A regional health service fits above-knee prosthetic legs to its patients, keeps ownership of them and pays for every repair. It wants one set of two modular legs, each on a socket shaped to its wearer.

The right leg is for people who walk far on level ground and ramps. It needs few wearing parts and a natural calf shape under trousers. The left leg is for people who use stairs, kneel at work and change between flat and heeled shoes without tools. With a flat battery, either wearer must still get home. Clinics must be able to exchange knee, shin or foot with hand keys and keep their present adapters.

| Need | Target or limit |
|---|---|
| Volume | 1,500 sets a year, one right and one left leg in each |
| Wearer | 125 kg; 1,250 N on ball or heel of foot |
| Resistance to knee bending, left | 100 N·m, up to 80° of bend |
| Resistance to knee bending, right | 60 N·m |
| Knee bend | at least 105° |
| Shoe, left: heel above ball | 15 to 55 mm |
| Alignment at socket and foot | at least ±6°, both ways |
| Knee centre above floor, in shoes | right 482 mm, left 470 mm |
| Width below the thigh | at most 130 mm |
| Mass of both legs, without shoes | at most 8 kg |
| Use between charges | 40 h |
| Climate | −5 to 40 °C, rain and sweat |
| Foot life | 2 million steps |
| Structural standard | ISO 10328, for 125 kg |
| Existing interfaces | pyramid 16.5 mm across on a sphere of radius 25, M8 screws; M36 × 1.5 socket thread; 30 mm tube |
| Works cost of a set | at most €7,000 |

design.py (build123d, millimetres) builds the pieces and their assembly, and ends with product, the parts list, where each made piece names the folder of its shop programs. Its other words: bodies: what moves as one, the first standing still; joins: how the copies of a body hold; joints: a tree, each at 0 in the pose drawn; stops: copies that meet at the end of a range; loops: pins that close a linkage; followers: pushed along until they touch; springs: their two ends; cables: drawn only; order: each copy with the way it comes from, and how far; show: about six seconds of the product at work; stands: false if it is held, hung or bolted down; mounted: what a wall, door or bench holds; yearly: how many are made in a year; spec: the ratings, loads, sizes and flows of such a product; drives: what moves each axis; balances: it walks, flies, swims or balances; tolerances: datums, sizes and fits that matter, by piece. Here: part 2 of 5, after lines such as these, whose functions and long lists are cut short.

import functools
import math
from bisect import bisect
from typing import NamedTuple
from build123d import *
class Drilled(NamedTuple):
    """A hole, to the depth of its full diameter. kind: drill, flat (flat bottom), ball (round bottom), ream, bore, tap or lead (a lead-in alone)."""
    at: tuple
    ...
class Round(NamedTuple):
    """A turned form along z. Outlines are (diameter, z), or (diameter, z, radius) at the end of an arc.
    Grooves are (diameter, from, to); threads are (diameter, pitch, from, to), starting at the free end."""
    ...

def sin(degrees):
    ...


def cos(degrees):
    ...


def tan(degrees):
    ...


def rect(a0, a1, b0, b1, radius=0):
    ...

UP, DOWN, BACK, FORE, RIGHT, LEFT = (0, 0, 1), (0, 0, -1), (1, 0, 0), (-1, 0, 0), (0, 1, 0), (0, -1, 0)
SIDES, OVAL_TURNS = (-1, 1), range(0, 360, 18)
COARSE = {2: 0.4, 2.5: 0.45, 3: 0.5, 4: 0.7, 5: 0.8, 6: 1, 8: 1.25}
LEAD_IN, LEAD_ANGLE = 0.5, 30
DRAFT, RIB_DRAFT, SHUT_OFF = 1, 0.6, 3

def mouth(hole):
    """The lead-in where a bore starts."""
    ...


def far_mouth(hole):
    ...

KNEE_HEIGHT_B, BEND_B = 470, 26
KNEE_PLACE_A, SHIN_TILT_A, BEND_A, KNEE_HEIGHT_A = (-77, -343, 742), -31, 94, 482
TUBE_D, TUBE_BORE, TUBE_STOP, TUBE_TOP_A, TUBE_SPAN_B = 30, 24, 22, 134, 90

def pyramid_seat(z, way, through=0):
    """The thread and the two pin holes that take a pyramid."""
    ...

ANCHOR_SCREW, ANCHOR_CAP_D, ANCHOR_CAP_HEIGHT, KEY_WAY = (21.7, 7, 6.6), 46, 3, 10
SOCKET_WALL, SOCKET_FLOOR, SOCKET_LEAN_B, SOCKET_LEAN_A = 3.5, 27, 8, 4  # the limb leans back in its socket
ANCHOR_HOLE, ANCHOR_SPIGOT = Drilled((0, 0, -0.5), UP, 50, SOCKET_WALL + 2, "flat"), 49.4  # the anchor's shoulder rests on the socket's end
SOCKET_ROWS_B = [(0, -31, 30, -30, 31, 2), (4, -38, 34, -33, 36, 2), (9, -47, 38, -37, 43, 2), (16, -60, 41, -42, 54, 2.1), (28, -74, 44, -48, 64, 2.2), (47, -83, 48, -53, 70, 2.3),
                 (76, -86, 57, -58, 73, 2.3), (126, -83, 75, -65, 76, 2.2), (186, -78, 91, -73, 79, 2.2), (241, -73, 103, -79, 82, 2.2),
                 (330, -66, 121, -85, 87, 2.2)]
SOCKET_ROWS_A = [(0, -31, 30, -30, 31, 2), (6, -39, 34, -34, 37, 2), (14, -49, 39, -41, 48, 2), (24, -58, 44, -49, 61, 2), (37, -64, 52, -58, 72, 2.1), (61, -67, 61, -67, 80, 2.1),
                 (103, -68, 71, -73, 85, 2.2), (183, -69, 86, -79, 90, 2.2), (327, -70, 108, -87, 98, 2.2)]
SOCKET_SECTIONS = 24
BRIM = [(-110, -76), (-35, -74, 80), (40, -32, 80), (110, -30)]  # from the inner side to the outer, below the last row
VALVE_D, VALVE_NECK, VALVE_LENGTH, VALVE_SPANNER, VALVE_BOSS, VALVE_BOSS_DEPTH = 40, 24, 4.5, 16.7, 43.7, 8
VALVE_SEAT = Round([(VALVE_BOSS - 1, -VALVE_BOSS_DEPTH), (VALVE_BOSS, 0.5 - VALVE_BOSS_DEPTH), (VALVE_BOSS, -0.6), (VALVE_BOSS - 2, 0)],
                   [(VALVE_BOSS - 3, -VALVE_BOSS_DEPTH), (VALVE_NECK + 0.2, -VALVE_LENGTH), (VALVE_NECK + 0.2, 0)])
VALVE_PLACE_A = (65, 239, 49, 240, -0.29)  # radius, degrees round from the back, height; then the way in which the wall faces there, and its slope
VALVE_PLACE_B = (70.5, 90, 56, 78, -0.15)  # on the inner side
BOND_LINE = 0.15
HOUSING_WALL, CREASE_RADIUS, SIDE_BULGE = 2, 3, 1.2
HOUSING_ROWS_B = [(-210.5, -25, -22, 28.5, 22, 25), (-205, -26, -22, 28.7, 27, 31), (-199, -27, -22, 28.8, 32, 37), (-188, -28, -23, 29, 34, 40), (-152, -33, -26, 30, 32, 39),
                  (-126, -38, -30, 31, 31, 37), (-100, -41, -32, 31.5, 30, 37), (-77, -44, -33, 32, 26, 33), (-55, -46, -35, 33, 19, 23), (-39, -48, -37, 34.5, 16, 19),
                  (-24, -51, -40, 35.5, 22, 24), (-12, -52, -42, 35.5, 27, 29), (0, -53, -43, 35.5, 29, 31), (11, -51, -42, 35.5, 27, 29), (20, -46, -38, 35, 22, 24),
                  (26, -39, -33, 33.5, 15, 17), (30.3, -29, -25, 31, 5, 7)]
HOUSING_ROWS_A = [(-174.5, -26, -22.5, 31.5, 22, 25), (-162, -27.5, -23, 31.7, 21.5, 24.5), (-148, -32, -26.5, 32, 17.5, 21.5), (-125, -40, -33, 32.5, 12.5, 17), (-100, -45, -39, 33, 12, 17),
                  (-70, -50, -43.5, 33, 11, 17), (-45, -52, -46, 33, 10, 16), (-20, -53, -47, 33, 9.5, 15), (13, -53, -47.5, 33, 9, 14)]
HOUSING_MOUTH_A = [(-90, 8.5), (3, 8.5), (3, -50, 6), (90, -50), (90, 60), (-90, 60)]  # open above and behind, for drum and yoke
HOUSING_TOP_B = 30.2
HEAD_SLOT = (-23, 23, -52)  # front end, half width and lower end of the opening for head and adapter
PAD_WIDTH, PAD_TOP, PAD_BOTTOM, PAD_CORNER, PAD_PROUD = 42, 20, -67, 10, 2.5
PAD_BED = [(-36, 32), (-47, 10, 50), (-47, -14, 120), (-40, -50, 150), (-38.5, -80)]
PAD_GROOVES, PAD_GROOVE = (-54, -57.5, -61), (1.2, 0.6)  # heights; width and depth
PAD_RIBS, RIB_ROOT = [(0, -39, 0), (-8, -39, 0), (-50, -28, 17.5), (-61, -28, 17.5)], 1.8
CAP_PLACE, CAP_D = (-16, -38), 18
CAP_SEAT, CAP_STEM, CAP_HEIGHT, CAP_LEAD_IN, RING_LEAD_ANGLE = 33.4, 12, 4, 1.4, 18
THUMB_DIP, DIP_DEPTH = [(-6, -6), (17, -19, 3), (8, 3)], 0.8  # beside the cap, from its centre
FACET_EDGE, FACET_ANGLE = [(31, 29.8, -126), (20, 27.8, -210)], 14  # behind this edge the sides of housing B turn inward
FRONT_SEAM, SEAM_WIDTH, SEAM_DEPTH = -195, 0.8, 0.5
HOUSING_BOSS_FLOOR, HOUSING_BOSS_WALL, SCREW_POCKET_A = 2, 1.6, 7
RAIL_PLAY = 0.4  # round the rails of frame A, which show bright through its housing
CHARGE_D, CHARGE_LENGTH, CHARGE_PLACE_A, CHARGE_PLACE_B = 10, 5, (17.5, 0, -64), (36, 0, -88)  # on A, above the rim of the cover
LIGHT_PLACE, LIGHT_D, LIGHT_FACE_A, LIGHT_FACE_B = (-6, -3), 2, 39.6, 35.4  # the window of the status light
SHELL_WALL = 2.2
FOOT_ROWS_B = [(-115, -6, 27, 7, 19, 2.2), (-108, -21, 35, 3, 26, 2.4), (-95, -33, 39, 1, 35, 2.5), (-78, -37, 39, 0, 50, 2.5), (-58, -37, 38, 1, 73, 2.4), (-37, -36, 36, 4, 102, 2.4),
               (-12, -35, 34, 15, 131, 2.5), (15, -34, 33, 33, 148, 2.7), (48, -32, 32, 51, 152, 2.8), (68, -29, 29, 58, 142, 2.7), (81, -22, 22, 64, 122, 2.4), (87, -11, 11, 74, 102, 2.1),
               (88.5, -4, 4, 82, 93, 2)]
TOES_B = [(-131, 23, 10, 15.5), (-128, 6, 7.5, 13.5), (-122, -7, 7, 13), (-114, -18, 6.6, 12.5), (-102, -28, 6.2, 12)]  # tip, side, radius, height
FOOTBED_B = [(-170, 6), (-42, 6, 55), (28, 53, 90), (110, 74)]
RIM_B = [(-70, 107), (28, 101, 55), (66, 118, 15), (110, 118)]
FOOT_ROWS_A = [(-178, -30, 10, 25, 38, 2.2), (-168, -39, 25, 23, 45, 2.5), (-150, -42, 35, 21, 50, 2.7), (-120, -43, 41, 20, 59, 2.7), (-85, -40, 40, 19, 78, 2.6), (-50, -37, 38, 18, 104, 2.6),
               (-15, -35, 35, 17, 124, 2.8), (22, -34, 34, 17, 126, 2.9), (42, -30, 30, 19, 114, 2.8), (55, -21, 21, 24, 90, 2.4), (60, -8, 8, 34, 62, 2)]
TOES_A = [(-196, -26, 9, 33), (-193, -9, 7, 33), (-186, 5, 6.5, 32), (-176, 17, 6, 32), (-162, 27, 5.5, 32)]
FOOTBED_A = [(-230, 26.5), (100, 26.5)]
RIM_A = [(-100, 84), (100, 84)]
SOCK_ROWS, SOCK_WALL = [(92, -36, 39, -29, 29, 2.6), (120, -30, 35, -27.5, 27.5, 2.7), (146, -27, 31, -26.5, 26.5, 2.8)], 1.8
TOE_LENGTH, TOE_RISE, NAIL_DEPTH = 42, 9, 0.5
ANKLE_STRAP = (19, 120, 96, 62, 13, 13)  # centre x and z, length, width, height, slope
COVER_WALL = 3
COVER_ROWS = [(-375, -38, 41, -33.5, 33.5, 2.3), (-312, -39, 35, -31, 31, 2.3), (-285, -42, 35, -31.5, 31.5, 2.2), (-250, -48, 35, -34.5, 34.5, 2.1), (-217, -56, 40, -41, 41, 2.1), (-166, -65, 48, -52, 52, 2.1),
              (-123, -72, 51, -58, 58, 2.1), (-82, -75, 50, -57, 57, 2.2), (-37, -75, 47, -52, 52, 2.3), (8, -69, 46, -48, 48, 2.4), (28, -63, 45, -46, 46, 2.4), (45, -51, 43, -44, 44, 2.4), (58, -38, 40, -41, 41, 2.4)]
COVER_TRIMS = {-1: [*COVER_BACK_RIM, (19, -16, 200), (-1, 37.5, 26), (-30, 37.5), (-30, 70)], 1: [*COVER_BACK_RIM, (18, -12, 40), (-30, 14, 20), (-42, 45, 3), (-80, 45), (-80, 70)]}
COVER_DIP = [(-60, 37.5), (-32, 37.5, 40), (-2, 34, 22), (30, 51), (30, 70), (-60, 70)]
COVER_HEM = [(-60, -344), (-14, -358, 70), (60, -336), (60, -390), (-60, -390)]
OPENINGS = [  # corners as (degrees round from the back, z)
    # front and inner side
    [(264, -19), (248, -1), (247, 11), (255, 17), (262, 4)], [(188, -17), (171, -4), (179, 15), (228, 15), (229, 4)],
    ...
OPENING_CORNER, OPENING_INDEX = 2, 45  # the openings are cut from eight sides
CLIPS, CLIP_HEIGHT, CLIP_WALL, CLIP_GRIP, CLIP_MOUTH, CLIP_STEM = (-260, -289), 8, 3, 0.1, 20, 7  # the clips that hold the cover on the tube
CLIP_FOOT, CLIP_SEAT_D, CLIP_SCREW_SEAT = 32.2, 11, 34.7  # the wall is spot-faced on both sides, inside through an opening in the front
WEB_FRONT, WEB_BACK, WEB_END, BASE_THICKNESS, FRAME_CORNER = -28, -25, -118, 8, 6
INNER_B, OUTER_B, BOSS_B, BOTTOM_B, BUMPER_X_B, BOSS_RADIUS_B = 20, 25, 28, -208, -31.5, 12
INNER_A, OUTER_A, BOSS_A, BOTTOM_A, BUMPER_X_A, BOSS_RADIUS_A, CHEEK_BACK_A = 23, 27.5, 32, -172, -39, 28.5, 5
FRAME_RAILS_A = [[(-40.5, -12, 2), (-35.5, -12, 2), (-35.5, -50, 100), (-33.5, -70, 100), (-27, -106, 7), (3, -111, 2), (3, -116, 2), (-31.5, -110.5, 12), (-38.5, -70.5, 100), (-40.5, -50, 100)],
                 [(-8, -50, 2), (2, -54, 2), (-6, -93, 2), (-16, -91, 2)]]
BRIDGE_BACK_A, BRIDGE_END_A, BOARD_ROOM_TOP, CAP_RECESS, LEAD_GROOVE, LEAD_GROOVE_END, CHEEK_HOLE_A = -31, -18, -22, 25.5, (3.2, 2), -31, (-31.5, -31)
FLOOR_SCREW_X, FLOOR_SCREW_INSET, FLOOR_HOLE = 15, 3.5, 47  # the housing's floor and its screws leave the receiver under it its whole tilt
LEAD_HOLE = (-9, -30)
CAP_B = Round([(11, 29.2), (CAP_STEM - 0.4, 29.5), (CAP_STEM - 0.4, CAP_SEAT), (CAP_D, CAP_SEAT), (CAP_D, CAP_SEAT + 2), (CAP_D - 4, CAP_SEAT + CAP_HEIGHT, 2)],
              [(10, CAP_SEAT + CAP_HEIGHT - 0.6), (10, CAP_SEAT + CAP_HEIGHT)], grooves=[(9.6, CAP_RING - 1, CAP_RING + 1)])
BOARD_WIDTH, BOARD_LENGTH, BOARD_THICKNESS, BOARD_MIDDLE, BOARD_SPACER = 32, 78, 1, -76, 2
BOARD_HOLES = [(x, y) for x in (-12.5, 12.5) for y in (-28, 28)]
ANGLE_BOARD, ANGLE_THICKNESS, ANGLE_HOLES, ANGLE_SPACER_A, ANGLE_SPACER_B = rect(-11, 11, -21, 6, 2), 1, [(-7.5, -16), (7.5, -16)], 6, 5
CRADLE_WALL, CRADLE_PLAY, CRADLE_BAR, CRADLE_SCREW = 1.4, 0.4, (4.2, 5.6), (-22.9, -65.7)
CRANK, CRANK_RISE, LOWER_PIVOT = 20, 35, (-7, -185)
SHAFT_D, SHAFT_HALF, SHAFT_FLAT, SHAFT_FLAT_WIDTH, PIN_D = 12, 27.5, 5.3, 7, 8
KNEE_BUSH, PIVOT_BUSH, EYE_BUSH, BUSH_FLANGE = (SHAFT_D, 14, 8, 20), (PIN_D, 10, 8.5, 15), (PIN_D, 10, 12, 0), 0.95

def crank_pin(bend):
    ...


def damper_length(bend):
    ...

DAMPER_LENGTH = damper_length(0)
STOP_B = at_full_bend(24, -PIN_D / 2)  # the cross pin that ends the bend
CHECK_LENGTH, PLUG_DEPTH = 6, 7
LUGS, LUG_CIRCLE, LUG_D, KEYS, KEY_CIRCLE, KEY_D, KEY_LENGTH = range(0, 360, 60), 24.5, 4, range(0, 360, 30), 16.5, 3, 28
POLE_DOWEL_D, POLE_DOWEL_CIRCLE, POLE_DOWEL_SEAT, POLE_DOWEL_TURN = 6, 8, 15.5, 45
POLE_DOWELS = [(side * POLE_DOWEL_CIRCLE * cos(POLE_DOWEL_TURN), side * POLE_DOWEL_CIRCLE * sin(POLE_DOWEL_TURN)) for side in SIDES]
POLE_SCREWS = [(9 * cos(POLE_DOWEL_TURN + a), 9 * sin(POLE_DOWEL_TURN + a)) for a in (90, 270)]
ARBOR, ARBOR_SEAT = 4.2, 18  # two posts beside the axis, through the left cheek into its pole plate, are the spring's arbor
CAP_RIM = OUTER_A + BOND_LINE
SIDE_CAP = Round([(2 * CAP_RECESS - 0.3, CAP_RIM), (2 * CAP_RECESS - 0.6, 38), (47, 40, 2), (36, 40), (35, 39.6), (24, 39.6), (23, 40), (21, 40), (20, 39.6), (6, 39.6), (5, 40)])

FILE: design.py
SIDE_CAP_ROOM, CAP_NOTCH = Round([(48.2, CAP_RIM), (47.9, 37.8), (46.8, 38.4)]), (5, 6)
# The extension spring, 0.54 N m a radian, is wound up 115 degrees: 1.1 N m and 450 MPa straight, 690 MPa in swing, 2.2 N m and 920 MPa fully bent.
# Each end is held between two pins, so it takes a pure moment and its turns stay apart.
SPIRAL_STRIP, SPIRAL_WIDTH, SPIRAL_TURNS, SPIRAL_SEAT, SPIRAL_GAP = 1.2, 10, 7, 27.9, 0.6

ANKLE_TOP, ANKLE_PIVOT, ANKLE_ROCK, ANKLE_SET = BOTTOM_B - TUBE_SPAN_B, (10, -338), 12.5, 10.5
ANKLE_ROWS = [(-348, -27, 47.5, -24, 24, 2.6), (-337, -26.5, 47, -24, 24, 2.6), (-329, -25, 46, -23, 23, 2.6), (-321, -21.5, 43.5, -21, 21, 2.6), (-314, -19, 38.5, -19.7, 19.7, 2.6),
              (-309, -18.4, 31, -19, 19, 2.45), (-305, -18.2, 23.5, -18.5, 18.5, 2.2), (-302, -18.1, 20.4, -18.2, 18.2, 2.1), (ANKLE_TOP, -18, 18, -18, 18, 2)]
PAD_DROP, SHOULDER_RADIUS, SHOULDER_RECESS, ANKLE_HALF, BASE_HALF, PEDESTAL_HALF, BASE_PAD, BASE_DECK = 9.3, 10.5, 14.2, 14, 22.5, 11, 28, 9
AXLE_D, AXLE_HALF, PIVOT_CAP_D, PIVOT_CAP_RISE = 10, 20, 25, 2.6  # a domed cap hides each end of the axle
PIVOT_CAP = Round([(AXLE_D - 0.6, AXLE_HALF + 0.2), (AXLE_D + 0.06, AXLE_HALF + 0.7), (AXLE_D + 0.06, BASE_HALF), (PIVOT_CAP_D, BASE_HALF), (PIVOT_CAP_D, BASE_HALF + 0.8), (8, BASE_HALF + PIVOT_CAP_RISE, 40)])
PISTON_ARM, PISTON_CEILING, ANKLE_BORE, TIP_RADIUS, ANKLE_RING, BUSH_FACE = 19, -319, 18, 11, 20, 15
BACKUP_RING = (ANKLE_BORE, 1.2, 15.5)  # on the dry side of each piston's seal, which it keeps out of the gap
# Each piston's ball foot sits in a bronze shoe (62 MPa at 112 N m). The balls' centres stay in line with the axle, so the oil's room is the same at every heel height.
SHOE_D, SHOE_HEIGHT, SHOE_PLAY = 14, 3.5, 0.3
SHOE_ARM = PISTON_ARM + 0.25
# The rear shoe stands on six disc springs in series (5.4 free, 245 N as set), which keep both pistons seated with 10 bar. Under the heel it sinks 0.3, onto its spigot.
# That gives the 3.6 ml of oil room for 30 K of warming, and a reserve of 0.3 ml for cold and weeping.
SPIGOT_D, SPIGOT_LENGTH, DISC_BORE, DISC_THICKNESS, DISCS, DISC_STACK = 7, 3.6, 7.2, 0.5, 6, 3.9


def ball_height(d):
    return TIP_RADIUS - math.sqrt(TIP_RADIUS ** 2 - d * d / 4)


ANKLE_PISTON = Round([(0, 0), (17.94, ball_height(17.94), TIP_RADIUS), (17.94, 23.5), (17.2, 24)], grooves=[(BACKUP_RING[2], ANKLE_RING - 1 - BACKUP_RING[1], ANKLE_RING + 1)])
SHOE = Round([(SPIGOT_D - 0.4, -SPIGOT_LENGTH), (SPIGOT_D, 0.2 - SPIGOT_LENGTH), (SPIGOT_D, 0), (SHOE_D, 0), (SHOE_D, SHOE_HEIGHT)],
             [(4, -SPIGOT_LENGTH), (4, SHOE_HEIGHT + PAD_DROP - TIP_RADIUS + ball_height(4)), (2 * math.sqrt(TIP_RADIUS ** 2 - PAD_DROP ** 2), SHOE_HEIGHT, TIP_RADIUS)])
# The press closes a bush's bore by 0.03, which leaves 0.05 of play on the axle.
ANKLE_BUSH = Round([(11.5, 2), (12.04, 2.6), (12.04, ANKLE_HALF), (17, ANKLE_HALF), (17, BUSH_FACE)], [(10.09, 2), (10.09, BUSH_FACE - 0.8), (11, BUSH_FACE)])
# Spool and sleeve are lapped as a pair to 0.01 of play, which keeps the rings out of the gap. The spool's middle ring parts the two oil rooms. Pushed in, it runs out over a ramp into a wider room of the sleeve, so no ring meets a port; a spring pushes it home.
SPOOL_PLACE, SPOOL_STOP, SPOOL_TRAVEL, SPOOL_RINGS, SPOOL_PORTS, SPOOL_ENDS = (5, -314), 18, 4, (-9.5, 2, 10.3), (-2.3, 6.2), (-11.5, 19)
SPOOL_BORE, ROOM_D, ROOM_HALF, ROOM_RAMP = 6, 7, 1.1, 1.1
SPOOL_ROOMS = [[(SPOOL_BORE, z - ROOM_HALF - ROOM_RAMP), (ROOM_D, z - ROOM_HALF), (ROOM_D, z + ROOM_HALF), (SPOOL_BORE, z + ROOM_HALF + ROOM_RAMP)] for z in SPOOL_PORTS]
SPOOL_SLEEVE = Round([(8.5, SPOOL_ENDS[0]), (8.97, SPOOL_ENDS[0] + 0.5), (8.97, SPOOL_STOP), (11, SPOOL_STOP), (11, SPOOL_ENDS[1])],
                     [(6.6, SPOOL_ENDS[0]), (SPOOL_BORE, SPOOL_ENDS[0] + 0.7), *SPOOL_ROOMS[0], *SPOOL_ROOMS[1], (SPOOL_BORE, SPOOL_ENDS[1])])
SPOOL_SLEEVE_HOLES = [Drilled((4.5 * cos(a), 4.5 * sin(a), z), (-cos(a), -sin(a), 0), 2, 2) for z in SPOOL_PORTS for a in range(0, 360, 60)]  # open however the sleeve is turned
SPOOL = Round([(10.5, -25), (12, -24.2), (12, -SPOOL_STOP - SPOOL_TRAVEL), (5.99, -SPOOL_STOP - SPOOL_TRAVEL), (5.99, 18.5), (5.3, SPOOL_ENDS[1])], [(2.5, 12), (2.5, 13), (3, 13), (3, SPOOL_ENDS[1])],
              grooves=[*[(4.3, z - 0.65, z + 0.65) for z in SPOOL_RINGS], (4.3, -7.6, 0.5)], inner_threads=[(3, 0.5, SPOOL_ENDS[1], 13)])
BUTTON = Round([(2.4, 14), (3, 14.3), (3, SPOOL_ENDS[1]), (12, SPOOL_ENDS[1]), (12, 20.7), (10.5, 21.5)], grooves=[(2.3, 17.7, SPOOL_ENDS[1])], threads=[(3, 0.5, 14, 17.7)])
BUTTON_DIMPLE = 3.5
SPOOL_SPRING, SPOOL_SPRING_LENGTH = dict(wire=0.9, outer=8.6, active_coils=3.5, free_length=14), SPOOL_STOP + SPOOL_TRAVEL + SPOOL_ENDS[0]  # 14 N locked, 30 N pushed in
ANKLE_SIDE_HOLES = [Drilled((ANKLE_PIVOT[0], ANKLE_HALF, ANKLE_PIVOT[1]), LEFT, 12, 2 * ANKLE_HALF, "ream"), Drilled((SPOOL_PLACE[0], SPOOL_STOP, SPOOL_PLACE[1]), LEFT, 9, 2 * SPOOL_STOP, "ream")]
ANKLE_MOUTHS = {1: mouth(ANKLE_SIDE_HOLES[0]), -1: far_mouth(ANKLE_SIDE_HOLES[0])}
ANKLE_SHOULDERS = [Drilled((ANKLE_PIVOT[0], side * 25, ANKLE_PIVOT[1]), (0, -side, 0), 2 * SHOULDER_RECESS, 25 - ANKLE_HALF, "flat") for side in SIDES]
ANKLE_RECESSES = {side: [Drilled((SPOOL_PLACE[0], side * 24, SPOOL_PLACE[1]), (0, -side, 0), 17, 24 - SPOOL_STOP, "flat")] for side in SIDES}  # a dish round each button
ANKLE_BORES = [*[Drilled((ANKLE_PIVOT[0] + side * PISTON_ARM, 0, -348), UP, ANKLE_BORE, 348 + PISTON_CEILING, "bore") for side in SIDES],
               *[Drilled((ANKLE_PIVOT[0] + side * PISTON_ARM, 0, -348), UP, 19.05, 4.8, "ball") for side in SIDES],  # lead-ins for the pistons' rings
               Drilled((ANKLE_PIVOT[0] + PISTON_ARM - 2, SPOOL_PORTS[1], PISTON_CEILING), UP, 3, 5)]
FRONT_PORT = [Drilled((-3, SPOOL_PORTS[0], PISTON_CEILING - 3), (sin(28), 0, cos(28)), 3, 9.8)]  # from the front piston to the spool
ANKLE_TOP_HOLES = pyramid_seat(ANKLE_TOP, DOWN)
# With foot and axle on and the spool pushed in, oil is pumped in at the check valve until it runs clear at the filler plug. That is shut, the oil brought to 10 bar, and the valve plugged.
PLUG_FACE, FILL_PLACE, FILL_VALVE, FILL_PORT = 35, (-11, 12.5, SPOOL_PLACE[1]), 3, -5.5
ANKLE_GALLERY = [Drilled((42, SPOOL_PORTS[1], SPOOL_PLACE[1]), FORE, 5.5, 42 - PLUG_FACE, "flat"), Drilled((PLUG_FACE, SPOOL_PORTS[1], SPOOL_PLACE[1]), FORE, 4, 28, "tap", 5.2)]  # from the rear piston
ANKLE_FILL = [Drilled((FILL_PLACE[0], 21, FILL_PLACE[2]), LEFT, 7, 21 - FILL_PLACE[1], "flat"), Drilled(FILL_PLACE, LEFT, 6, PLUG_DEPTH, "tap", PLUG_DEPTH),
              Drilled(tuple(Vector(FILL_PLACE) - (0, PLUG_DEPTH, 0)), LEFT, 5, FILL_PLACE[1] - PLUG_DEPTH - FILL_PORT + 0.2, "tap", FILL_PLACE[1] - PLUG_DEPTH - FILL_PORT - 1.1)]
ANKLE_BORES += [Drilled((FILL_PLACE[0], FILL_PORT, PISTON_CEILING), UP, 3, 5)]


# ---- Foot blades: two straights and a bend, drawn from the corner at which their undersides meet.
class Blade(NamedTuple):
    before: float
    after: float
    angle: float
    thickness: float
    width: float
    ends: tuple  # corner radius at the toe and at the other end
    holes_before: list
    holes_after: list
    slit: float = 0
    tapers: tuple = (0, 0)  # by how much each edge runs in, from the bend to the toe and to the other end
    radius: float = 55
    parallel: float = 0  # how far past the bend it keeps its full width


# All blades have their edges rounded, and are shot-peened all over after hardening. Carbon would give more and weigh a fifth
BOLT_SIDE, SLIT_WIDTH, HOLE_CHAMFER = 9.5, 5, 0.3
UPPER_THICKNESS, UPPER_RADIUS = 7.94, 32  # the tight bend lets an upper blade back the lower one far toward the heel
BOLTS_B, BOLTS_A, MOUNT_B, MOUNT_A = 38, 44, (29, 44), (88, 104)
MOUNT_REACH, MOUNT_NOSE = 16, 3  # the face that takes an upper blade reaches past its lower hole, and ends in a round nose
TOE_CORNER_B, UPPER_CORNER_B, TOE_CORNER_A, UPPER_CORNER_A = (-48, 12), 94, (-130, 29), 154
LOWER_B = Blade(54, 140, 29, 4.76, 42, (18, 15), [], [(BOLTS_B, side * BOLT_SIDE, 5.5) for side in SIDES], 34, (0, 5))
UPPER_B = Blade(78, 53, 44, UPPER_THICKNESS, 40, (8, 8), [(BOLTS_B - UPPER_CORNER_B, side * BOLT_SIDE, 5.5) for side in SIDES], [(u, 0, 9) for u in MOUNT_B],
                tapers=(3, 3), radius=UPPER_RADIUS)
LOWER_A = Blade(36, 178, 8, 4.76, 48, (20, 12), [], [(BOLTS_A, side * BOLT_SIDE, 5.5) for side in SIDES], 24, (0, 5))
UPPER_A = Blade(136, 116, 90, UPPER_THICKNESS, 48, (8, 8), [(BOLTS_A - UPPER_CORNER_A, side * BOLT_SIDE, 5.5) for side in SIDES], [(u, 0, 9) for u in MOUNT_A],
                tapers=(7, 6), radius=UPPER_RADIUS, parallel=22)
FOOT_TOP_A, FOOT_ADAPTER_HALF = 154, 18
HEEL_LIP, TOE_KEEPER, KEEPER_SPAN = (10, 6), 16, (8, 13)  # how far the shell reaches over the lower blade at each end
# Sole A is thin and plain. Sole B is thick: narrow grooves let it cure evenly and bulge. 1250 N on its heel or ball is 1.3 MPa at most.
SOLE_PITCH, SOLE_GROOVE = 7, 2
BEARING_A, BEARING_B = [(-60, 60)], [(k * SOLE_PITCH + SOLE_GROOVE / 2, (k + 1) * SOLE_PITCH - SOLE_GROOVE / 2) for k in range(-3, 3)]
MOUNT_FACE_A = TOE_CORNER_A[0] + UPPER_CORNER_A - UPPER_A.thickness
MOUNT_END_A = TOE_CORNER_A[1] + LOWER_A.thickness + MOUNT_A[0] - MOUNT_REACH
FOOT_ADAPTER_SIDE = [(MOUNT_FACE_A, MOUNT_END_A, MOUNT_NOSE), (MOUNT_FACE_A, FOOT_TOP_A), (-18, FOOT_TOP_A, 1), (-18, 142, 5), (-5, MOUNT_END_A, 3)]
FOOT_ADAPTER_HOLES = [Drilled((MOUNT_FACE_A, 0, TOE_CORNER_A[1] + LOWER_A.thickness + u), FORE, 8, 18, "tap", 15.5) for u in MOUNT_A]
FOOT_ADAPTER_SEAT = pyramid_seat(FOOT_TOP_A, DOWN)

# ---- Where the links stand
TO_RIGHT, TO_LEFT, HANGING = Rot(-90, 0, 0), Rot(90, 0, 0) * Rot(0, 0, 180), Rot(180, 0, 0)
OUTWARD = {-1: TO_LEFT, 1: TO_RIGHT}
LEG_B = Pos(0, 0, KNEE_HEIGHT_B)
THIGH_B = LEG_B * Rot(0, BEND_B, 0)
LEG_A = Pos(KNEE_PLACE_A) * Rot(0, SHIN_TILT_A, 0)
THIGH_A = LEG_A * Rot(0, BEND_A, 0)
GROUND_A = LEG_A * Pos(0, 0, -KNEE_HEIGHT_A)
DAMPER = LEG_B * Pos(LOWER_PIVOT[0], 0, LOWER_PIVOT[1]) * Rot(0, math.degrees(math.asin((crank_pin(BEND_B)[0] - LOWER_PIVOT[0]) / damper_length(BEND_B))), 0)
PUSHED_IN = DAMPER_LENGTH - damper_length(BEND_B)
ROD = DAMPER * Pos(0, 0, -PUSHED_IN)
BASE = LEG_B * Pos(ANKLE_PIVOT[0], 0, ANKLE_PIVOT[1]) * Rot(0, -ANKLE_SET, 0)
TOE_B = Pos(TOE_CORNER_B[0], 0, TOE_CORNER_B[1])
SOLE_B = TOE_B * Rot(0, -LOWER_B.angle, 0)
SPRING_B = SOLE_B * Pos(UPPER_CORNER_B, 0, LOWER_B.thickness)
MOUNT_PLACE_B = SPRING_B * Rot(0, -UPPER_B.angle, 0)
SOLE_A = Pos(TOE_CORNER_A[0], 0, TOE_CORNER_A[1])
TOE_A = SOLE_A * Rot(0, LOWER_A.angle, 0)
SPRING_A = SOLE_A * Pos(UPPER_CORNER_A, 0, LOWER_A.thickness)
MOUNT_PLACE_A = SPRING_A * Rot(0, -UPPER_A.angle, 0)


def at(place, x=0, y=0, z=0):
    return tuple((place * Pos(x, y, z)).position)


def way(place, direction):
    return tuple(Vector(at(place, *direction)) - Vector(at(place)))


def on_mount(u, v=0):
    """A place (x, z) of the ankle's base, u along the blade and v off it."""
    return at(BASE.inverse() * MOUNT_PLACE_B, u, 0, UPPER_B.thickness + v)[::2]


BASE_BACK = on_mount(UPPER_B.after + 6)
BASE_SIDE = [(-BASE_PAD, -PAD_DROP, 1), (-BASE_PAD, -PAD_DROP - BASE_DECK, 2), (-BASE_PAD + 8, -PAD_DROP - BASE_DECK, 6), (*on_mount(MOUNT_B[0] - 7.5, 22), 6), (*on_mount(MOUNT_B[0] - MOUNT_REACH), MOUNT_NOSE),
             (*BASE_BACK, 3), (BASE_BACK[0], -PAD_DROP, 1)]
BASE_THREADS = [Drilled((on_mount(u)[0], 0, on_mount(u)[1]), way(BASE.inverse() * MOUNT_PLACE_B, UP), 8, 17.6, "tap", 15.6) for u in MOUNT_B]
BASE_BORE = Drilled((0, BASE_HALF, 0), LEFT, 9.98, 2 * BASE_HALF, "ream")
BASE_POCKETS = [*[Drilled((side * SHOE_ARM, 0, -PAD_DROP), DOWN, SHOE_D + 2 * SHOE_PLAY, SHOE_HEIGHT + DISC_STACK * (side > 0), "bore") for side in SIDES],
                Drilled((-SHOE_ARM, 0, -PAD_DROP - SHOE_HEIGHT), DOWN, SPIGOT_D + 1, SPIGOT_LENGTH + 0.3, "flat")]


def frame_holes(outer, bottom, sensor_depth):
    """The small holes of a frame: from the right, from the left, from below, and those of its front."""
    sides = {side: [Drilled((CAP_PLACE[0], side * outer, CAP_PLACE[1]), (0, -side, 0), 3, 6, "tap", 6), Drilled((CRADLE_SCREW[0], side * outer, CRADLE_SCREW[1]), (0, -side, 0), 2.4, 6)] for side in SIDES}
    sides[1] += [Drilled((x, outer, z), LEFT, 2, sensor_depth, "tap", sensor_depth) for x, z in ANGLE_HOLES]
    below = [*pyramid_seat(bottom, UP, BASE_THICKNESS), *[Drilled((FLOOR_SCREW_X, side * (outer - FLOOR_SCREW_INSET), bottom), UP, 3, 9.5, "tap", 7.5) for side in SIDES]]
    front = [*[Drilled((WEB_FRONT, y, BOARD_MIDDLE + z), BACK, 2, 3, "tap", 3) for y, z in BOARD_HOLES], Drilled((WEB_FRONT - 3, *LEAD_HOLE), BACK, 5, 6)]
    return dict(right=sides[1], left=sides[-1], below=below, front=front)


FRAME_HOLES_B = frame_holes(OUTER_B, BOTTOM_B, 6)
FRAME_HOLES_B["right"] += [Drilled((0, BOSS_B, 0), LEFT, KNEE_BUSH[1], 2 * BOSS_B, "ream"), Drilled((LOWER_PIVOT[0], OUTER_B, LOWER_PIVOT[1]), LEFT, PIN_D + 0.02, 2 * OUTER_B, "ream")]
FRAME_HOLES_B["right"] += [Drilled((STOP_B[0], OUTER_B, STOP_B[1]), LEFT, PIN_D - 0.03, 2 * OUTER_B, "ream")]
FRAME_HOLES_B["left"] += [far_mouth(hole) for hole in FRAME_HOLES_B["right"][-2:]]
FRAME_HOLES_B["front"] += [Drilled((-19, 22.5, LOWER_PIVOT[1]), BACK, 3, 10, "tap", 10)]
FRAME_HOLES_A = frame_holes(OUTER_A, BOTTOM_A, 6)
for name, side in (("left", -1), ("right", 1)):
    FRAME_HOLES_A[name] += [Drilled((side * x, side * OUTER_A, -y), (0, -side, 0), 4.3, 6, sink=9) for x, y in POLE_SCREWS]
    FRAME_HOLES_A[name] += [Drilled((side * x, side * OUTER_A, -y), (0, -side, 0), POLE_DOWEL_D - 0.02, 6, "ream", sink=6.6) for x, y in POLE_DOWELS]
    FRAME_HOLES_A[name] += [Drilled((CHEEK_HOLE_A[0], side * OUTER_A, CHEEK_HOLE_A[1]), (0, -side, 0), 5, 6)]
FRAME_HOLES_A["left"] += [Drilled((0, -OUTER_A, 0), RIGHT, 3.2, 6)]
FRAME_HOLES_A["left"] += [Drilled((side * ARBOR, -OUTER_A, 0), RIGHT, KEY_D - 0.02, 6, "ream") for side in SIDES]
FRAME_HOLES_A["back"] = [Drilled((BOSS_RADIUS_A, -INNER_A, 0), FORE, 3.4, BOSS_RADIUS_A)]  # leaves a groove in the cheek, in which the coil's leads run as the brake slides in


# ---------------------------------------------------------------- Sketches and features

def corners(points, close):
    """Lines through points; a third number rounds that corner."""
    spots, edges, count = [Vector(p[0], p[1]) for p in points], [], len(points)
    ends = []
    for k, point in enumerate(points):
        here = spots[k]
        if len(point) < 3 or not point[2]:
            ends.append((here, here))
            continue
        before, after = (spots[k - 1] - here).normalized(), (spots[(k + 1) % count] - here).normalized()
        half = math.acos(before.dot(after)) / 2
        run = point[2] / math.tan(half)
        ends.append((here + before * run, here + after * run))
        edges.append(Edge.make_three_point_arc(ends[-1][0], here + (before + after).normalized() * (point[2] / math.sin(half) - point[2]), ends[-1][1]))
    for (_, a), (b, _) in zip(ends, ends[1:] + ends[:1] if close else ends[1:]):
        if (b - a).length > 1e-6:
            edges.append(Edge.make_line(a, b))
    return Wire.combine(edges)[0]


def outline(points, plane=Plane.XY):
    with BuildSketch(plane) as sketch:
        add(Face(corners(points, True)))
    return sketch.sketch


def smooth_outline(points):
    with BuildSketch() as sketch:
        with BuildLine():
            Spline(*points, periodic=True)
        make_face()
    return sketch.sketch


def across(points, y0, y1, mode=Mode.ADD):
    """A side outline (x, z), extruded from y0 to y1."""
    extrude(outline(points, Plane.XZ.offset(-y0)), y1 - y0, dir=RIGHT, mode=mode)


def along(points, x0, x1, mode=Mode.ADD):
    """A front outline (y, z), extruded from x0 to x1."""
    extrude(outline(points, Plane.YZ.offset(x0)), x1 - x0, dir=BACK, mode=mode)

def upright(points, z0, z1, mode=Mode.ADD):
    """A plan outline (x, y), extruded from z0 to z1."""
    extrude(outline(points, Plane.XY.offset(z0)), z1 - z0, dir=UP, mode=mode)


def closed(line, to):
    """An open outline, closed at the height to."""
    return [*line, (line[-1][0], to), (line[0][0], to)]


def rod(at, way, d, length, mode=Mode.ADD):
    add(Solid.make_cylinder(d / 2, length, Plane(at, z_dir=way)), mode=mode)


def drill(holes):
    """Cuts holes; threads are plain, at their major diameter."""
    tools = []
    for hole in holes:
        r = hole.d / 2
        core = r - (hole.pitch or COARSE[hole.d]) / 2 if hole.kind == "tap" else r
        wall = [(hole.sink / 2, 0), (r, hole.sink / 2 - r)] if hole.sink else [(r + LEAD_IN * (hole.kind == "lead"), 0)]
        if hole.kind == "tap" and hole.thread < hole.depth:
            wall += [(r, hole.thread), (core, hole.thread)]
            r = core
        point = 0.6 * r if hole.kind in ("drill", "ream") or hole.kind == "tap" and hole.d < 10 else 0
        section = Face(Wire.make_polygon([(a, 0, b) for a, b in [(0, 0), *wall, (r, hole.depth), (0, hole.depth + point)]]))
        tools.append(Solid.revolve(section, 360, Axis.Z).moved(Plane(hole.at, z_dir=hole.way).location))
        if hole.kind == "ball":
            tools.append(Solid.make_sphere(r, Plane(hole.at, z_dir=hole.way).offset(hole.depth), 0, 90))
    for tool in tools:
        add(tool, mode=Mode.SUBTRACT)


def half_section(line):
    with BuildSketch(Plane.XZ) as sketch:
        with BuildLine():
            for a, b in zip([(0, line[0][1]), *line], [*line, (0, line[-1][1])]):
                if len(b) > 2:
                    RadiusArc((a[0] / 2, a[1]), (b[0] / 2, b[1]), -b[2])
                elif a[:2] != b:
                    Line((a[0] / 2, a[1]), (b[0] / 2, b[1]))
            Line((0, line[-1][1]), (0, line[0][1]))
        make_face()
    return sketch.sketch


def turn(form):
    """Revolves a turned form, and cuts its bore and grooves."""
    revolve(half_section(form.outside), Axis.Z)
    if form.inside:
        revolve(half_section(form.inside), Axis.Z, mode=Mode.SUBTRACT)
    for d, z0, z1 in form.grooves:
        revolve(outline(rect(d / 2, d / 2 + 20, z0, z1), Plane.XZ), Axis.Z, mode=Mode.SUBTRACT)
    for d, z0, z1 in form.inner_grooves:
        rod((0, 0, z0), UP, d, z1 - z0, Mode.SUBTRACT)


def even(rows, count):
    """Rows at even steps, on curves that pass through the given ones and never overshoot them."""
    steps = [math.hypot(b[0] - a[0], max(abs(v - u) for u, v in zip(a[1:], b[1:]))) for a, b in zip(rows, rows[1:])]
    rates = [[(v - u) / h for u, v in zip(a, b)] for a, b, h in zip(rows, rows[1:], steps)]
    slopes = [rates[0], *([2 * p * q / (p + q) if p * q > 0 else 0 for p, q in zip(a, b)] for a, b in zip(rates, rates[1:])), rates[-1]]
    out = []
    for i in range(count):
        s, k = i * sum(steps) / (count - 1), 0
        while k < len(steps) - 1 and s > steps[k]:
            s, k = s - steps[k], k + 1
        t, h = s / steps[k], steps[k]
        out.append([(1 + 2 * t) * (1 - t) ** 2 * a + t * (1 - t) ** 2 * h * p + t * t * (3 - 2 * t) * b + t * t * (t - 1) * h * q
                    for a, b, p, q in zip(rows[k], rows[k + 1], slopes[k], slopes[k + 1])])
    return out


def on_oval(t, s, a0, a1, b0, b1, n):
    reach = (abs(cos(t)) ** n + abs(sin(t)) ** n) ** (-1 / n)
    return Vector((a0 + a1) / 2 + (a1 - a0) / 2 * reach * cos(t), (b0 + b1) / 2 + (b1 - b0) / 2 * reach * sin(t), s)


def loop(points):
    return Wire([Edge.make_spline(points, periodic=True, parameters=list(range(len(points) + 1)))])


def oval(*row):
    """A section between an ellipse (n = 2) and a rounded rectangle."""
    return loop([on_oval(t, *row) for t in OVAL_TURNS])


def creased(z, front, fore, half, aft, back):
    """A housing's section: four bowed faces that meet in rounded creases."""
    y, r, k = half - SIDE_BULGE, CREASE_RADIUS, 0.45 * CREASE_RADIUS
    nose, tail = fore - (fore - front) * 2 * r / y, aft + (back - aft) * 2 * r / y
    ring = [(nose, r - y), (front, 0), (nose, y - r), (fore + k / 2, y - k / 1.5), (fore + r, y), ((fore + aft) / 2, half), (aft - r, y), (aft - k / 2, y - k / 1.5), (tail, y - r), (back, 0)]
    ring += [(x, -w) for x, w in ring[8:2:-1]]
    spots = [Vector(x, w, z) for x, w in ring + ring[:1]]
    return Wire([Edge.make_three_point_arc(*spots[i:i + 3]) for i in range(0, 16, 2)])


def flowing(rows, wall=0, start=None, end=None, shape=oval, plane=Plane.XY, count=24):
    """A smooth solid through rows. With a wall: the room inside it (negative: a layer over it), from start to end."""
    if wall:
        fine, inward = even(rows, 200), (1, -1, 1, -1, 0) if shape is oval else (1, 1, -1, -1, -1)
        slope = lambda a, b, i: min(abs(b[i] - a[i]) / (b[0] - a[0]), 2.2)
        rows = [(r[0], *(r[i] + way * wall * math.hypot(1, slope(a, b, i)) for i, way in enumerate(inward, 1))) for a, r, b in zip(fine[:1] + fine, fine, fine[1:] + fine[-1:])]
        rows = [(start, *next(r for r in rows if r[0] >= start)[1:]), *[r for r in rows if start + 1 < r[0] < end - 1][3:-3:4], (end, *[r for r in rows if r[0] <= end][-1][1:])]
    return Solid.make_loft([shape(*row).moved(plane.location) for row in even(rows, count)])


# ---------------------------------------------------------------- Sockets

@functools.cache
def socket_model(rows, wall=SOCKET_WALL):
    """The plaster model of the wearer's limb: the room inside a socket, a wall's thickness off its face."""
    fine, face = even(rows, 200), flowing(rows, count=SOCKET_SECTIONS).faces().sort_by(SortBy.AREA)[-1]
    lines = [[face.position_at(t / 360, k / 199) - face.normal_at(t / 360, k / 199) * wall for k in range(200)] for t in OVAL_TURNS]

    def read(line, z):
        k = min(max(bisect([spot.Z for spot in line], z), 1), len(line) - 1)
        a, b = line[k - 1:k + 1]
        return a + (b - a) * (z - a.Z) / (b.Z - a.Z)
    floor = next(k for k, row in enumerate(fine) if row[0] >= wall)
    levels = [row[0] for row in even([(wall, *fine[floor][1:]), *fine[floor + 3:-3:3], (rows[-1][0] + 1, *rows[-1][1:])], 2 * SOCKET_SECTIONS)]
    return Solid.make_loft([loop([read(line, z) for line in lines]) for z in levels])


def brim(rows, outer_side):
    return closed([(outer_side * y, rows[-1][0] + z, *r) for y, z, *r in BRIM], rows[-1][0] + 40)


def cut_key_way():
    """The way to the anchor's lock screw."""
    x, y, z = ANCHOR_SCREW
    across(rect(x - KEY_WAY / 2, x + KEY_WAY / 2, -KEY_WAY, z + KEY_WAY / 2, KEY_WAY / 2), y - 1, 70, Mode.SUBTRACT)


def valve_hole(valve):
    return Drilled(tuple(valve.offset(2).origin), tuple(-valve.z_dir), round(VALVE_BOSS + 2 * BOND_LINE), 17, "flat")


def socket(rows, outer_side, valve):
    with BuildPart() as part:
        add(flowing(rows, count=SOCKET_SECTIONS))
        fillet(part.faces().sort_by(Axis.Z)[0].edges(), SOCKET_WALL)
        add(socket_model(tuple(rows)), mode=Mode.SUBTRACT)
        along(brim(rows, outer_side), -140, 140, Mode.SUBTRACT)
        cut_key_way()
        drill([ANCHOR_HOLE, valve_hole(valve)])
    return part.part


def potting(rows):
    """Filled resin, poured round the anchor's prongs up to the socket's floor. A wax plug keeps the way to the lock screw open."""
    with BuildPart() as part:
        add(socket_model(tuple(rows), SOCKET_WALL + BOND_LINE))
        split(bisect_by=Plane.XY.offset(SOCKET_FLOOR), keep=Keep.BOTTOM)
        add(anchor_form(), mode=Mode.SUBTRACT)
        cut_key_way()
    return part.part


def make_valve_seat():
    return turned(VALVE_SEAT)


def make_anchor_cap():
    """Keeps the resin out of the anchor's thread."""
    return disc(ANCHOR_CAP_D + 0.4, ANCHOR_CAP_HEIGHT)


VALVE_PLANE_A, VALVE_PLANE_B = (Plane((r * cos(a), r * sin(a), z), z_dir=(cos(b), sin(b), slope)) for r, a, z, b, slope in (VALVE_PLACE_A, VALVE_PLACE_B))


def make_socket_b():
    return socket(SOCKET_ROWS_B, -1, VALVE_PLANE_B)


def make_socket_a():
    return socket(SOCKET_ROWS_A, 1, VALVE_PLANE_A)


def make_air_valve():
    """Its neck ends flush with the room for the limb."""
    with BuildPart() as part:
        turn(Round([(VALVE_NECK, -VALVE_LENGTH), (VALVE_NECK, 0), (VALVE_D, 0), (VALVE_D, 2), (VALVE_D - 3, 3.5), (30, 3.5), (29, 6), (26, 7)], [(4, -VALVE_LENGTH), (4, 4), (13, 4), (15, 7)]))
        drill([Drilled((side * VALVE_SPANNER, 0, 3.5), DOWN, 1.8, 1.5, "flat") for side in SIDES])
    return part.part


# ---------------------------------------------------------------- Housings, pad and cover

class Moulded(NamedTuple):
    """A moulding: the full form that the cavity gives it."""
    form: Part
    room: Part

    def hollowed(self, holes=()):
        with BuildPart() as part:
            add(self.form)
            add(self.room, mode=Mode.SUBTRACT)
            drill(holes)
        return part.part


def ridge(level, rise, to):
    """An outline across the parting, from a level that runs away to each side at this angle, closed at to."""
    return closed([(-60, level + 60 * tan(rise)), (0, level), (60, level + 60 * tan(rise))], to)


def cut_floor(z, y):
    """Takes away what lies under a drafted floor that passes through this height, so far from the parting."""
    along(ridge(z - y * tan(RIB_DRAFT), RIB_DRAFT, z - 10), -70, 70, Mode.SUBTRACT)


def at_screw(outside, mode=Mode.SUBTRACT):
    """A round feature about the left housing screw."""
    add(turned(Round(outside)).moved(Pos(CAP_PLACE[0], 0, CAP_PLACE[1]) * TO_LEFT), mode=mode)


def housing_ports(base, charge):
    """The floor's hole and the seat of the charging socket, half of each in either shell."""
    rod((0, 0, base + 0.5), DOWN, FLOOR_HOLE, 30)
    rod(Vector(charge) - (CHARGE_LENGTH + 1, 0, 0), BACK, CHARGE_D + 0.1, 50)


def floor_hole(side, cheek, base):
    return Drilled((FLOOR_SCREW_X, side * (cheek - FLOOR_SCREW_INSET), base - HOUSING_WALL - 0.1), UP, 3.4, HOUSING_WALL + 0.5)


def left_half():
    split(bisect_by=Plane.XZ, keep=Keep.TOP)


def right_hand(left, holes=()):
    return Moulded(drilled(left.form.mirror(Plane.XZ), holes), left.room.mirror(Plane.XZ))


def cut_facets(inset):
    for side in SIDES:
        top, foot = (Vector(x, side * y, z) for x, y, z in FACET_EDGE)
        out = (foot - top).cross(Vector(cos(FACET_ANGLE), -side * sin(FACET_ANGLE), 0)) * -side
        split(bisect_by=Plane(top, z_dir=out).offset(-inset), keep=Keep.BOTTOM)


def housing_marks():
    """The dips beside the caps and the seam across the front."""
    _, front, fore, half, aft, back = min(even(HOUSING_ROWS_B, 400), key=lambda row: abs(row[0] - FRONT_SEAM))
    with BuildPart() as dips:
        across([(CAP_PLACE[0] + x, CAP_PLACE[1] + z, *r) for x, z, *r in THUMB_DIP], -40, 40)
        add(flowing(HOUSING_ROWS_B, DIP_DEPTH, CAP_PLACE[1] - 30, CAP_PLACE[1] + 15, creased), mode=Mode.SUBTRACT)
        rod((CAP_PLACE[0], -40, CAP_PLACE[1]), RIGHT, CAP_D - 2, 80, Mode.SUBTRACT)
    with BuildPart() as seam:
        upright(rect(front - 5, fore + 1, -half, half), FRONT_SEAM, FRONT_SEAM + SEAM_WIDTH)
        extrude(Face(creased(FRONT_SEAM, front + SEAM_DEPTH, fore + SEAM_DEPTH, half + 1, aft, back)), SEAM_WIDTH, dir=UP, mode=Mode.SUBTRACT)
    return [*dips.part.solids(), seam.part]


def before_bed(shift, lean):
    """All that lies in front of the pad's bed, or of a face so far behind it. It leans back by this angle to each side."""
    (x0, top), (x1, bottom) = PAD_BED[0], PAD_BED[-1]
    face = outline([(x + shift, *rest) for x, *rest in [(-90, top + 20), (x0, top + 20), *PAD_BED, (x1, bottom - 20), (-90, bottom - 20)]], Plane.XZ).face()
    with BuildPart() as part:
        add([Solid.extrude(face, (45 * tan(lean), side * 45, 0)) for side in SIDES])
    return part.part


def pad_blank(play):
    half, top, bottom = PAD_WIDTH / 2 + play, PAD_TOP + play, PAD_BOTTOM - play
    fall, corner = half * tan(SHUT_OFF), PAD_CORNER + play
    with BuildPart() as part:
        along([(0, top), (-half, top - fall, corner), (-half, bottom + fall, corner), (0, bottom), (half, bottom + fall, corner), (half, top - fall, corner)], -80, -30)
        add(before_bed(0, -RIB_DRAFT), mode=Mode.INTERSECT)
    return part.part


@functools.cache
def housing_b(side):
    if side > 0:
        return right_hand(housing_b(-1), [Drilled((LIGHT_PLACE[0], OUTER_B, LIGHT_PLACE[1]), RIGHT, LIGHT_D + 0.1, 15)])
    front, half, low = HEAD_SLOT
    boss, floor, wall, out = CAP_STEM + 2 * HOUSING_BOSS_WALL, OUTER_B + HOUSING_BOSS_FLOOR, CAP_SEAT - HOUSING_WALL, CAP_SEAT + 5
    with BuildPart() as slot:
        along([(0, low), (half, low + half * tan(SHUT_OFF), 8), (half, 70), (-half, 70), (-half, low + half * tan(SHUT_OFF), 8)], front - 5, 80)
        upright([point[::-1] for point in ridge(front - half * tan(SHUT_OFF), SHUT_OFF, 80)], low, 70, Mode.INTERSECT)
    with BuildPart() as backing:
        add(before_bed(HOUSING_WALL - 0.2, RIB_DRAFT))
        along(ridge(PAD_BOTTOM - HOUSING_WALL, -DRAFT, -120), -100, 0, Mode.SUBTRACT)
    with BuildPart() as room:
        add(flowing(HOUSING_ROWS_B, HOUSING_WALL, BOTTOM_B - 0.5, HOUSING_TOP_B - HOUSING_WALL + 0.1, creased, count=32))
        cut_facets(HOUSING_WALL)
        cut_floor(BOTTOM_B, OUTER_B - FLOOR_SCREW_INSET)
        along(ridge(HOUSING_TOP_B - HOUSING_WALL, -DRAFT, 40), -70, 70, Mode.SUBTRACT)
        add(backing.part, mode=Mode.SUBTRACT)
        for z, back, end in PAD_RIBS:
            extrude(outline(rect(-60, back, z - RIB_ROOT / 2, z + RIB_ROOT / 2), Plane.XZ.offset(CAP_SEAT + 1)), end - CAP_SEAT - 1.1, taper=RIB_DRAFT, mode=Mode.SUBTRACT)
        at_screw([(boss, OUTER_B), (boss + 0.4, wall), (CAP_D + 3, wall), (CAP_D + 9, out)])
        add([slot.part, pad_blank(0.2)])
        housing_ports(BOTTOM_B, CHARGE_PLACE_B)
        left_half()
    with BuildPart() as form:
        add(flowing(HOUSING_ROWS_B, shape=creased, count=32))
        cut_facets(0)
        cut_floor(BOTTOM_B - HOUSING_WALL, OUTER_B - FLOOR_SCREW_INSET)
        along(ridge(HOUSING_TOP_B, -DRAFT, 40), -70, 70, Mode.SUBTRACT)
        at_screw([(3.4, OUTER_B - 1), (3.4, floor), (CAP_STEM, floor), (CAP_STEM, CAP_SEAT - CAP_LEAD_IN), (CAP_STEM + 2 * CAP_LEAD_IN * tan(RING_LEAD_ANGLE), CAP_SEAT), (CAP_D + 0.4, CAP_SEAT), (CAP_D + 0.6, out)])
        add(housing_marks(), mode=Mode.SUBTRACT)
        left_half()
    return Moulded(form.part, room.part)


def make_knee_pad():
    width, depth = PAD_GROOVE
    with BuildPart() as grooves:
        for z in PAD_GROOVES:
            along(rect(7 - PAD_WIDTH / 2, PAD_WIDTH / 2 - 7, z - width / 2, z + width / 2, 0.5), -70, -30)
        add(flowing(HOUSING_ROWS_B, depth - PAD_PROUD, PAD_BOTTOM - 10, PAD_TOP + 5, creased), mode=Mode.SUBTRACT)
    with BuildPart() as part:
        add(pad_blank(0))
        add(flowing(HOUSING_ROWS_B, -PAD_PROUD, PAD_BOTTOM - 10, PAD_TOP + 5, creased), mode=Mode.INTERSECT)
        add(grooves.part, mode=Mode.SUBTRACT)
    return part.part


def make_housing_b_left():
    return housing_b(-1).hollowed([floor_hole(-1, OUTER_B, BOTTOM_B)])


def make_housing_b_right():
    return housing_b(1).hollowed([floor_hole(1, OUTER_B, BOTTOM_B)])


@functools.cache
def housing_a(side):
    if side > 0:
        return right_hand(housing_a(-1))
    boss, floor, out = SCREW_POCKET_A + 2 * HOUSING_BOSS_WALL, OUTER_A + HOUSING_BOSS_FLOOR, BOSS_A + 5
    with BuildPart() as room:
        add(flowing(HOUSING_ROWS_A, HOUSING_WALL, BOTTOM_A - 0.5, HOUSING_ROWS_A[-1][0], creased, count=20))
        cut_floor(BOTTOM_A, OUTER_A - FLOOR_SCREW_INSET)
        at_screw([(boss, OUTER_A), (boss + 1, out)])
        extrude(outline(HOUSING_MOUTH_A, Plane.XZ), out, taper=SHUT_OFF)
        housing_ports(BOTTOM_A, CHARGE_PLACE_A)
        left_half()
    with BuildPart() as form:
        add(flowing(HOUSING_ROWS_A, shape=creased, count=20))
        cut_floor(BOTTOM_A - HOUSING_WALL, OUTER_A - FLOOR_SCREW_INSET)
        with BuildSketch(Plane.XZ.offset(OUTER_A)):
            Circle(BOSS_RADIUS_A + RAIL_PLAY)
            add([Face(corners(rail, True).offset_2d(RAIL_PLAY)) for rail in FRAME_RAILS_A])
        extrude(amount=10, mode=Mode.SUBTRACT)
        at_screw([(3.4, OUTER_A - 1), (3.4, floor), (SCREW_POCKET_A, floor), (SCREW_POCKET_A + 0.4, out)])
        left_half()
    return Moulded(form.part, room.part)


def make_housing_a_left():
    return housing_a(-1).hollowed([floor_hole(-1, OUTER_A, BOTTOM_A)])


def make_housing_a_right():
    return housing_a(1).hollowed([floor_hole(1, OUTER_A, BOTTOM_A)])


FINE_COVER = even(COVER_ROWS, 400)


def on_cover(angle, z):
    """The place on the cover's face at this height, so many degrees round from the back toward the right."""
    _, front, back, left, right, n = min(FINE_COVER, key=lambda row: abs(row[0] - z))
    reach = (abs(cos(angle) * 2 / (back - front)) ** n + abs(sin(angle) * 2 / (right - left)) ** n) ** (-1 / n)
    return Vector((front + back) / 2 + reach * cos(angle), reach * sin(angle), z)


def opening(corners_on_cover):
    """The plane that touches an opening from the side from which it is cut, and its corners in that plane."""
    spots = [on_cover(*corner) for corner in corners_on_cover]
    middle, z = (sum(corner[i] for corner in corners_on_cover) / len(spots) for i in (0, 1))
    run = on_cover(middle + 5, z) - on_cover(middle - 5, z)
    angle = OPENING_INDEX * round(math.degrees(math.atan2(-run.X, run.Y)) / OPENING_INDEX)
    plane = Plane(on_cover(middle, z), x_dir=UP, z_dir=(cos(angle), sin(angle), 0))
    return plane, [plane.to_local_coords(spot) for spot in spots]


def opening_face(corners_on_cover):
    plane, flat = opening(corners_on_cover)
    return Face(corners([(spot.X, spot.Y, OPENING_CORNER) for spot in flat], True)).moved(plane.location)


def cover_form():
    return flowing(COVER_ROWS, count=28)


def make_calf_cover():
    bottom, top = COVER_ROWS[0][0], COVER_ROWS[-1][0]
    with BuildPart() as part:
        add(cover_form())
        add(flowing(COVER_ROWS, COVER_WALL, bottom - 1, top + 1, count=28), mode=Mode.SUBTRACT)
        for side in SIDES:
            across(COVER_TRIMS[side], *sorted((0, side * 80)), Mode.SUBTRACT)
        along(COVER_DIP, -90, 0, Mode.SUBTRACT)
        across(COVER_HEM, -80, 80, Mode.SUBTRACT)
        windows = []
        for corners_on_cover in OPENINGS:
            plane, flat = opening(corners_on_cover)
            high, low = max(spot.Z for spot in flat) + 12, min(spot.Z for spot in flat) - 9
            windows.append(Solid.extrude(opening_face(corners_on_cover).moved(Pos(plane.z_dir * high)), plane.z_dir * (low - high)))
        add(windows, mode=Mode.SUBTRACT)
        drill(CLIP_SEATS + COVER_HOLES)
    return part.part


COVER_HOLES = [hole for z in CLIPS for hole in (Drilled((CLIP_SCREW_SEAT + 1, 0, z), FORE, 6.5, 1, "flat"), Drilled((CLIP_SCREW_SEAT, 0, z), FORE, 3.3, COVER_WALL + 2))]
CLIP_SEATS = [Drilled((CLIP_FOOT - 3, 0, z), BACK, CLIP_SEAT_D, 3, "flat") for z in CLIPS]
CLIP_HOLE = Drilled((CLIP_FOOT, 0, CLIP_HEIGHT / 2), FORE, 2.3, 12)


def clip_blank():
    with BuildPart() as part:
        with BuildSketch():
            add(outline(rect(0, CLIP_FOOT, -CLIP_STEM / 2, CLIP_STEM / 2)))
            Circle(TUBE_D / 2 + CLIP_WALL)
            Circle((TUBE_D - CLIP_GRIP) / 2, mode=Mode.SUBTRACT)
            add(outline(rect(-TUBE_D, 0, -CLIP_MOUTH / 2, CLIP_MOUTH / 2)), mode=Mode.SUBTRACT)
        extrude(amount=CLIP_HEIGHT)
    return part.part


def make_cover_clip():
    return drilled(clip_blank(), [CLIP_HOLE])


def make_side_cap_b():
    with BuildPart() as part:
        turn(CAP_B)
    return part.part


def spring_cap():
    return Moulded(turned(SIDE_CAP), turned(SIDE_CAP_ROOM))


def sensor_cap():
    width, height = CAP_NOTCH
    with BuildPart() as room:
        turn(SIDE_CAP_ROOM)
        extrude(outline(rect(CAP_RECESS - 4, 2 * CAP_RECESS, -width / 2, width / 2), Plane.XY.offset(CAP_RIM)), height, taper=SHUT_OFF)  # for the sensor's lead
    return Moulded(turned(SIDE_CAP, [Drilled((LIGHT_PLACE[0], -LIGHT_PLACE[1], BOSS_A), UP, LIGHT_D + 0.1, 15)]), room.part)


def make_sensor_cap():
    return sensor_cap().hollowed()


def make_spring_cap():
    return spring_cap().hollowed()


# ---------------------------------------------------------------- Foot shells and shoes

def foot_form(rows, toes, footbed, rim):
    with BuildPart() as part:
        add(flowing(rows, plane=Plane.YZ))
        for tip, y, r, z in toes:
            with BuildPart(mode=Mode.PRIVATE) as toe:
                turn(Round([(0, 0), (2 * r, r, r), (2 * r + 2, TOE_LENGTH)]))
                with BuildSketch(Plane.YZ.offset(-2 * r)) as nail:
                    with Locations((0, 1.15 * r)):
                        RectangleRounded(1.1 * r, 1.2 * r, 0.4 * r)
                with BuildPart(mode=Mode.SUBTRACT):
                    extrude(nail.sketch, 2 * r, dir=BACK)
                    revolve(half_section([(0, NAIL_DEPTH), (2 * (r - NAIL_DEPTH), r, r - NAIL_DEPTH), (2 * (r + 1 - NAIL_DEPTH), TOE_LENGTH)]), Axis.Z, mode=Mode.SUBTRACT)
            add(toe.part.moved(Plane((tip, y, z - 1), x_dir=DOWN, z_dir=BACK).location * Rot(0, -TOE_RISE, 0)))
        across(closed(footbed, -40), -60, 60, Mode.SUBTRACT)
        across(closed(rim, 180), -60, 60, Mode.SUBTRACT)
    return part.part


def foot_room(rows, footbed, bearing, blade, toe):
    """The room inside a shell: its sole bears the lower blade over its whole width, two keepers close over its toe, and its heel lies in a pocket of its own shape, under a lip."""
    sole, (reach, thickness) = toe * Rot(0, -blade.angle, 0), HEEL_LIP
    floor = [at(toe, -blade.before - 40)[::2], (*at(toe)[::2], blade.radius + blade.thickness), at(sole, blade.after + 40)[::2]]
    lip = [at(sole, blade.after + u, 0, v)[::2] for u, v in ((-reach, -1), (-reach, blade.thickness + thickness / 2), (0, blade.thickness + thickness), (25, blade.thickness + thickness), (25, -1))]
    keeper = [at(toe, u - blade.before, 0, blade.thickness + v)[::2] for u, v in ((-8, -8), (-0.3, -8), (-0.3, 0), (TOE_KEEPER - 4, 0), (TOE_KEEPER, 2), (TOE_KEEPER, 30), (-8, 30))]
    with BuildPart() as part:
        add(flowing(rows, SHELL_WALL, at(toe, -blade.before)[0] - 2, rows[-1][0] - SHELL_WALL, plane=Plane.YZ))
        across(closed([(x, z + SHELL_WALL, *r) for x, z, *r in footbed], -40), -60, 60, Mode.SUBTRACT)
        for span in bearing:
            across(closed(floor, -40), *span, Mode.SUBTRACT)
            across(lip, *span, Mode.SUBTRACT)
        for side in SIDES:
            across(keeper, *sorted(side * y for y in KEEPER_SPAN), Mode.SUBTRACT)
        add(toe * foot_blade(blade))
    return part.part


def make_foot_shell_b():
    with BuildPart() as part:
        add(foot_form(FOOT_ROWS_B, TOES_B, FOOTBED_B, RIM_B))
        add(foot_room(FOOT_ROWS_B, FOOTBED_B, BEARING_B, LOWER_B, TOE_B), mode=Mode.SUBTRACT)
    return part.part


def make_foot_shell_a():
    with BuildPart() as part:
        add(foot_form(FOOT_ROWS_A, TOES_A, FOOTBED_A, RIM_A))
        add(foot_room(FOOT_ROWS_A, FOOTBED_A, BEARING_A, LOWER_A, TOE_A), mode=Mode.SUBTRACT)
    return part.part


def make_foot_sock():
    """Only what stands above the shell is drawn"""
    start, end = FOOT_ROWS_A[0][0], FOOT_ROWS_A[-1][0]
    with BuildPart() as part:
        add([flowing(FOOT_ROWS_A, 0.3, start + 1, end - 0.3, plane=Plane.YZ), flowing(SOCK_ROWS, count=6)])
        add([flowing(FOOT_ROWS_A, SOCK_WALL, start + 4, end - SOCK_WALL, plane=Plane.YZ), flowing(SOCK_ROWS, SOCK_WALL, SOCK_ROWS[0][0] - 1, SOCK_ROWS[-1][0] + 1, count=6)], mode=Mode.SUBTRACT)
        across(closed([(-250, RIM_A[0][1]), RIM_A[1]], -40), -60, 60, Mode.SUBTRACT)
    return part.part


STRAP_PLANE = Plane((ANKLE_STRAP[0], 0, ANKLE_STRAP[1]), x_dir=(cos(ANKLE_STRAP[5]), 0, sin(ANKLE_STRAP[5])), z_dir=(-sin(ANKLE_STRAP[5]), 0, cos(ANKLE_STRAP[5])))
BUCKLE_PLACE = STRAP_PLANE.location * Pos(2, -ANKLE_STRAP[3] / 2)
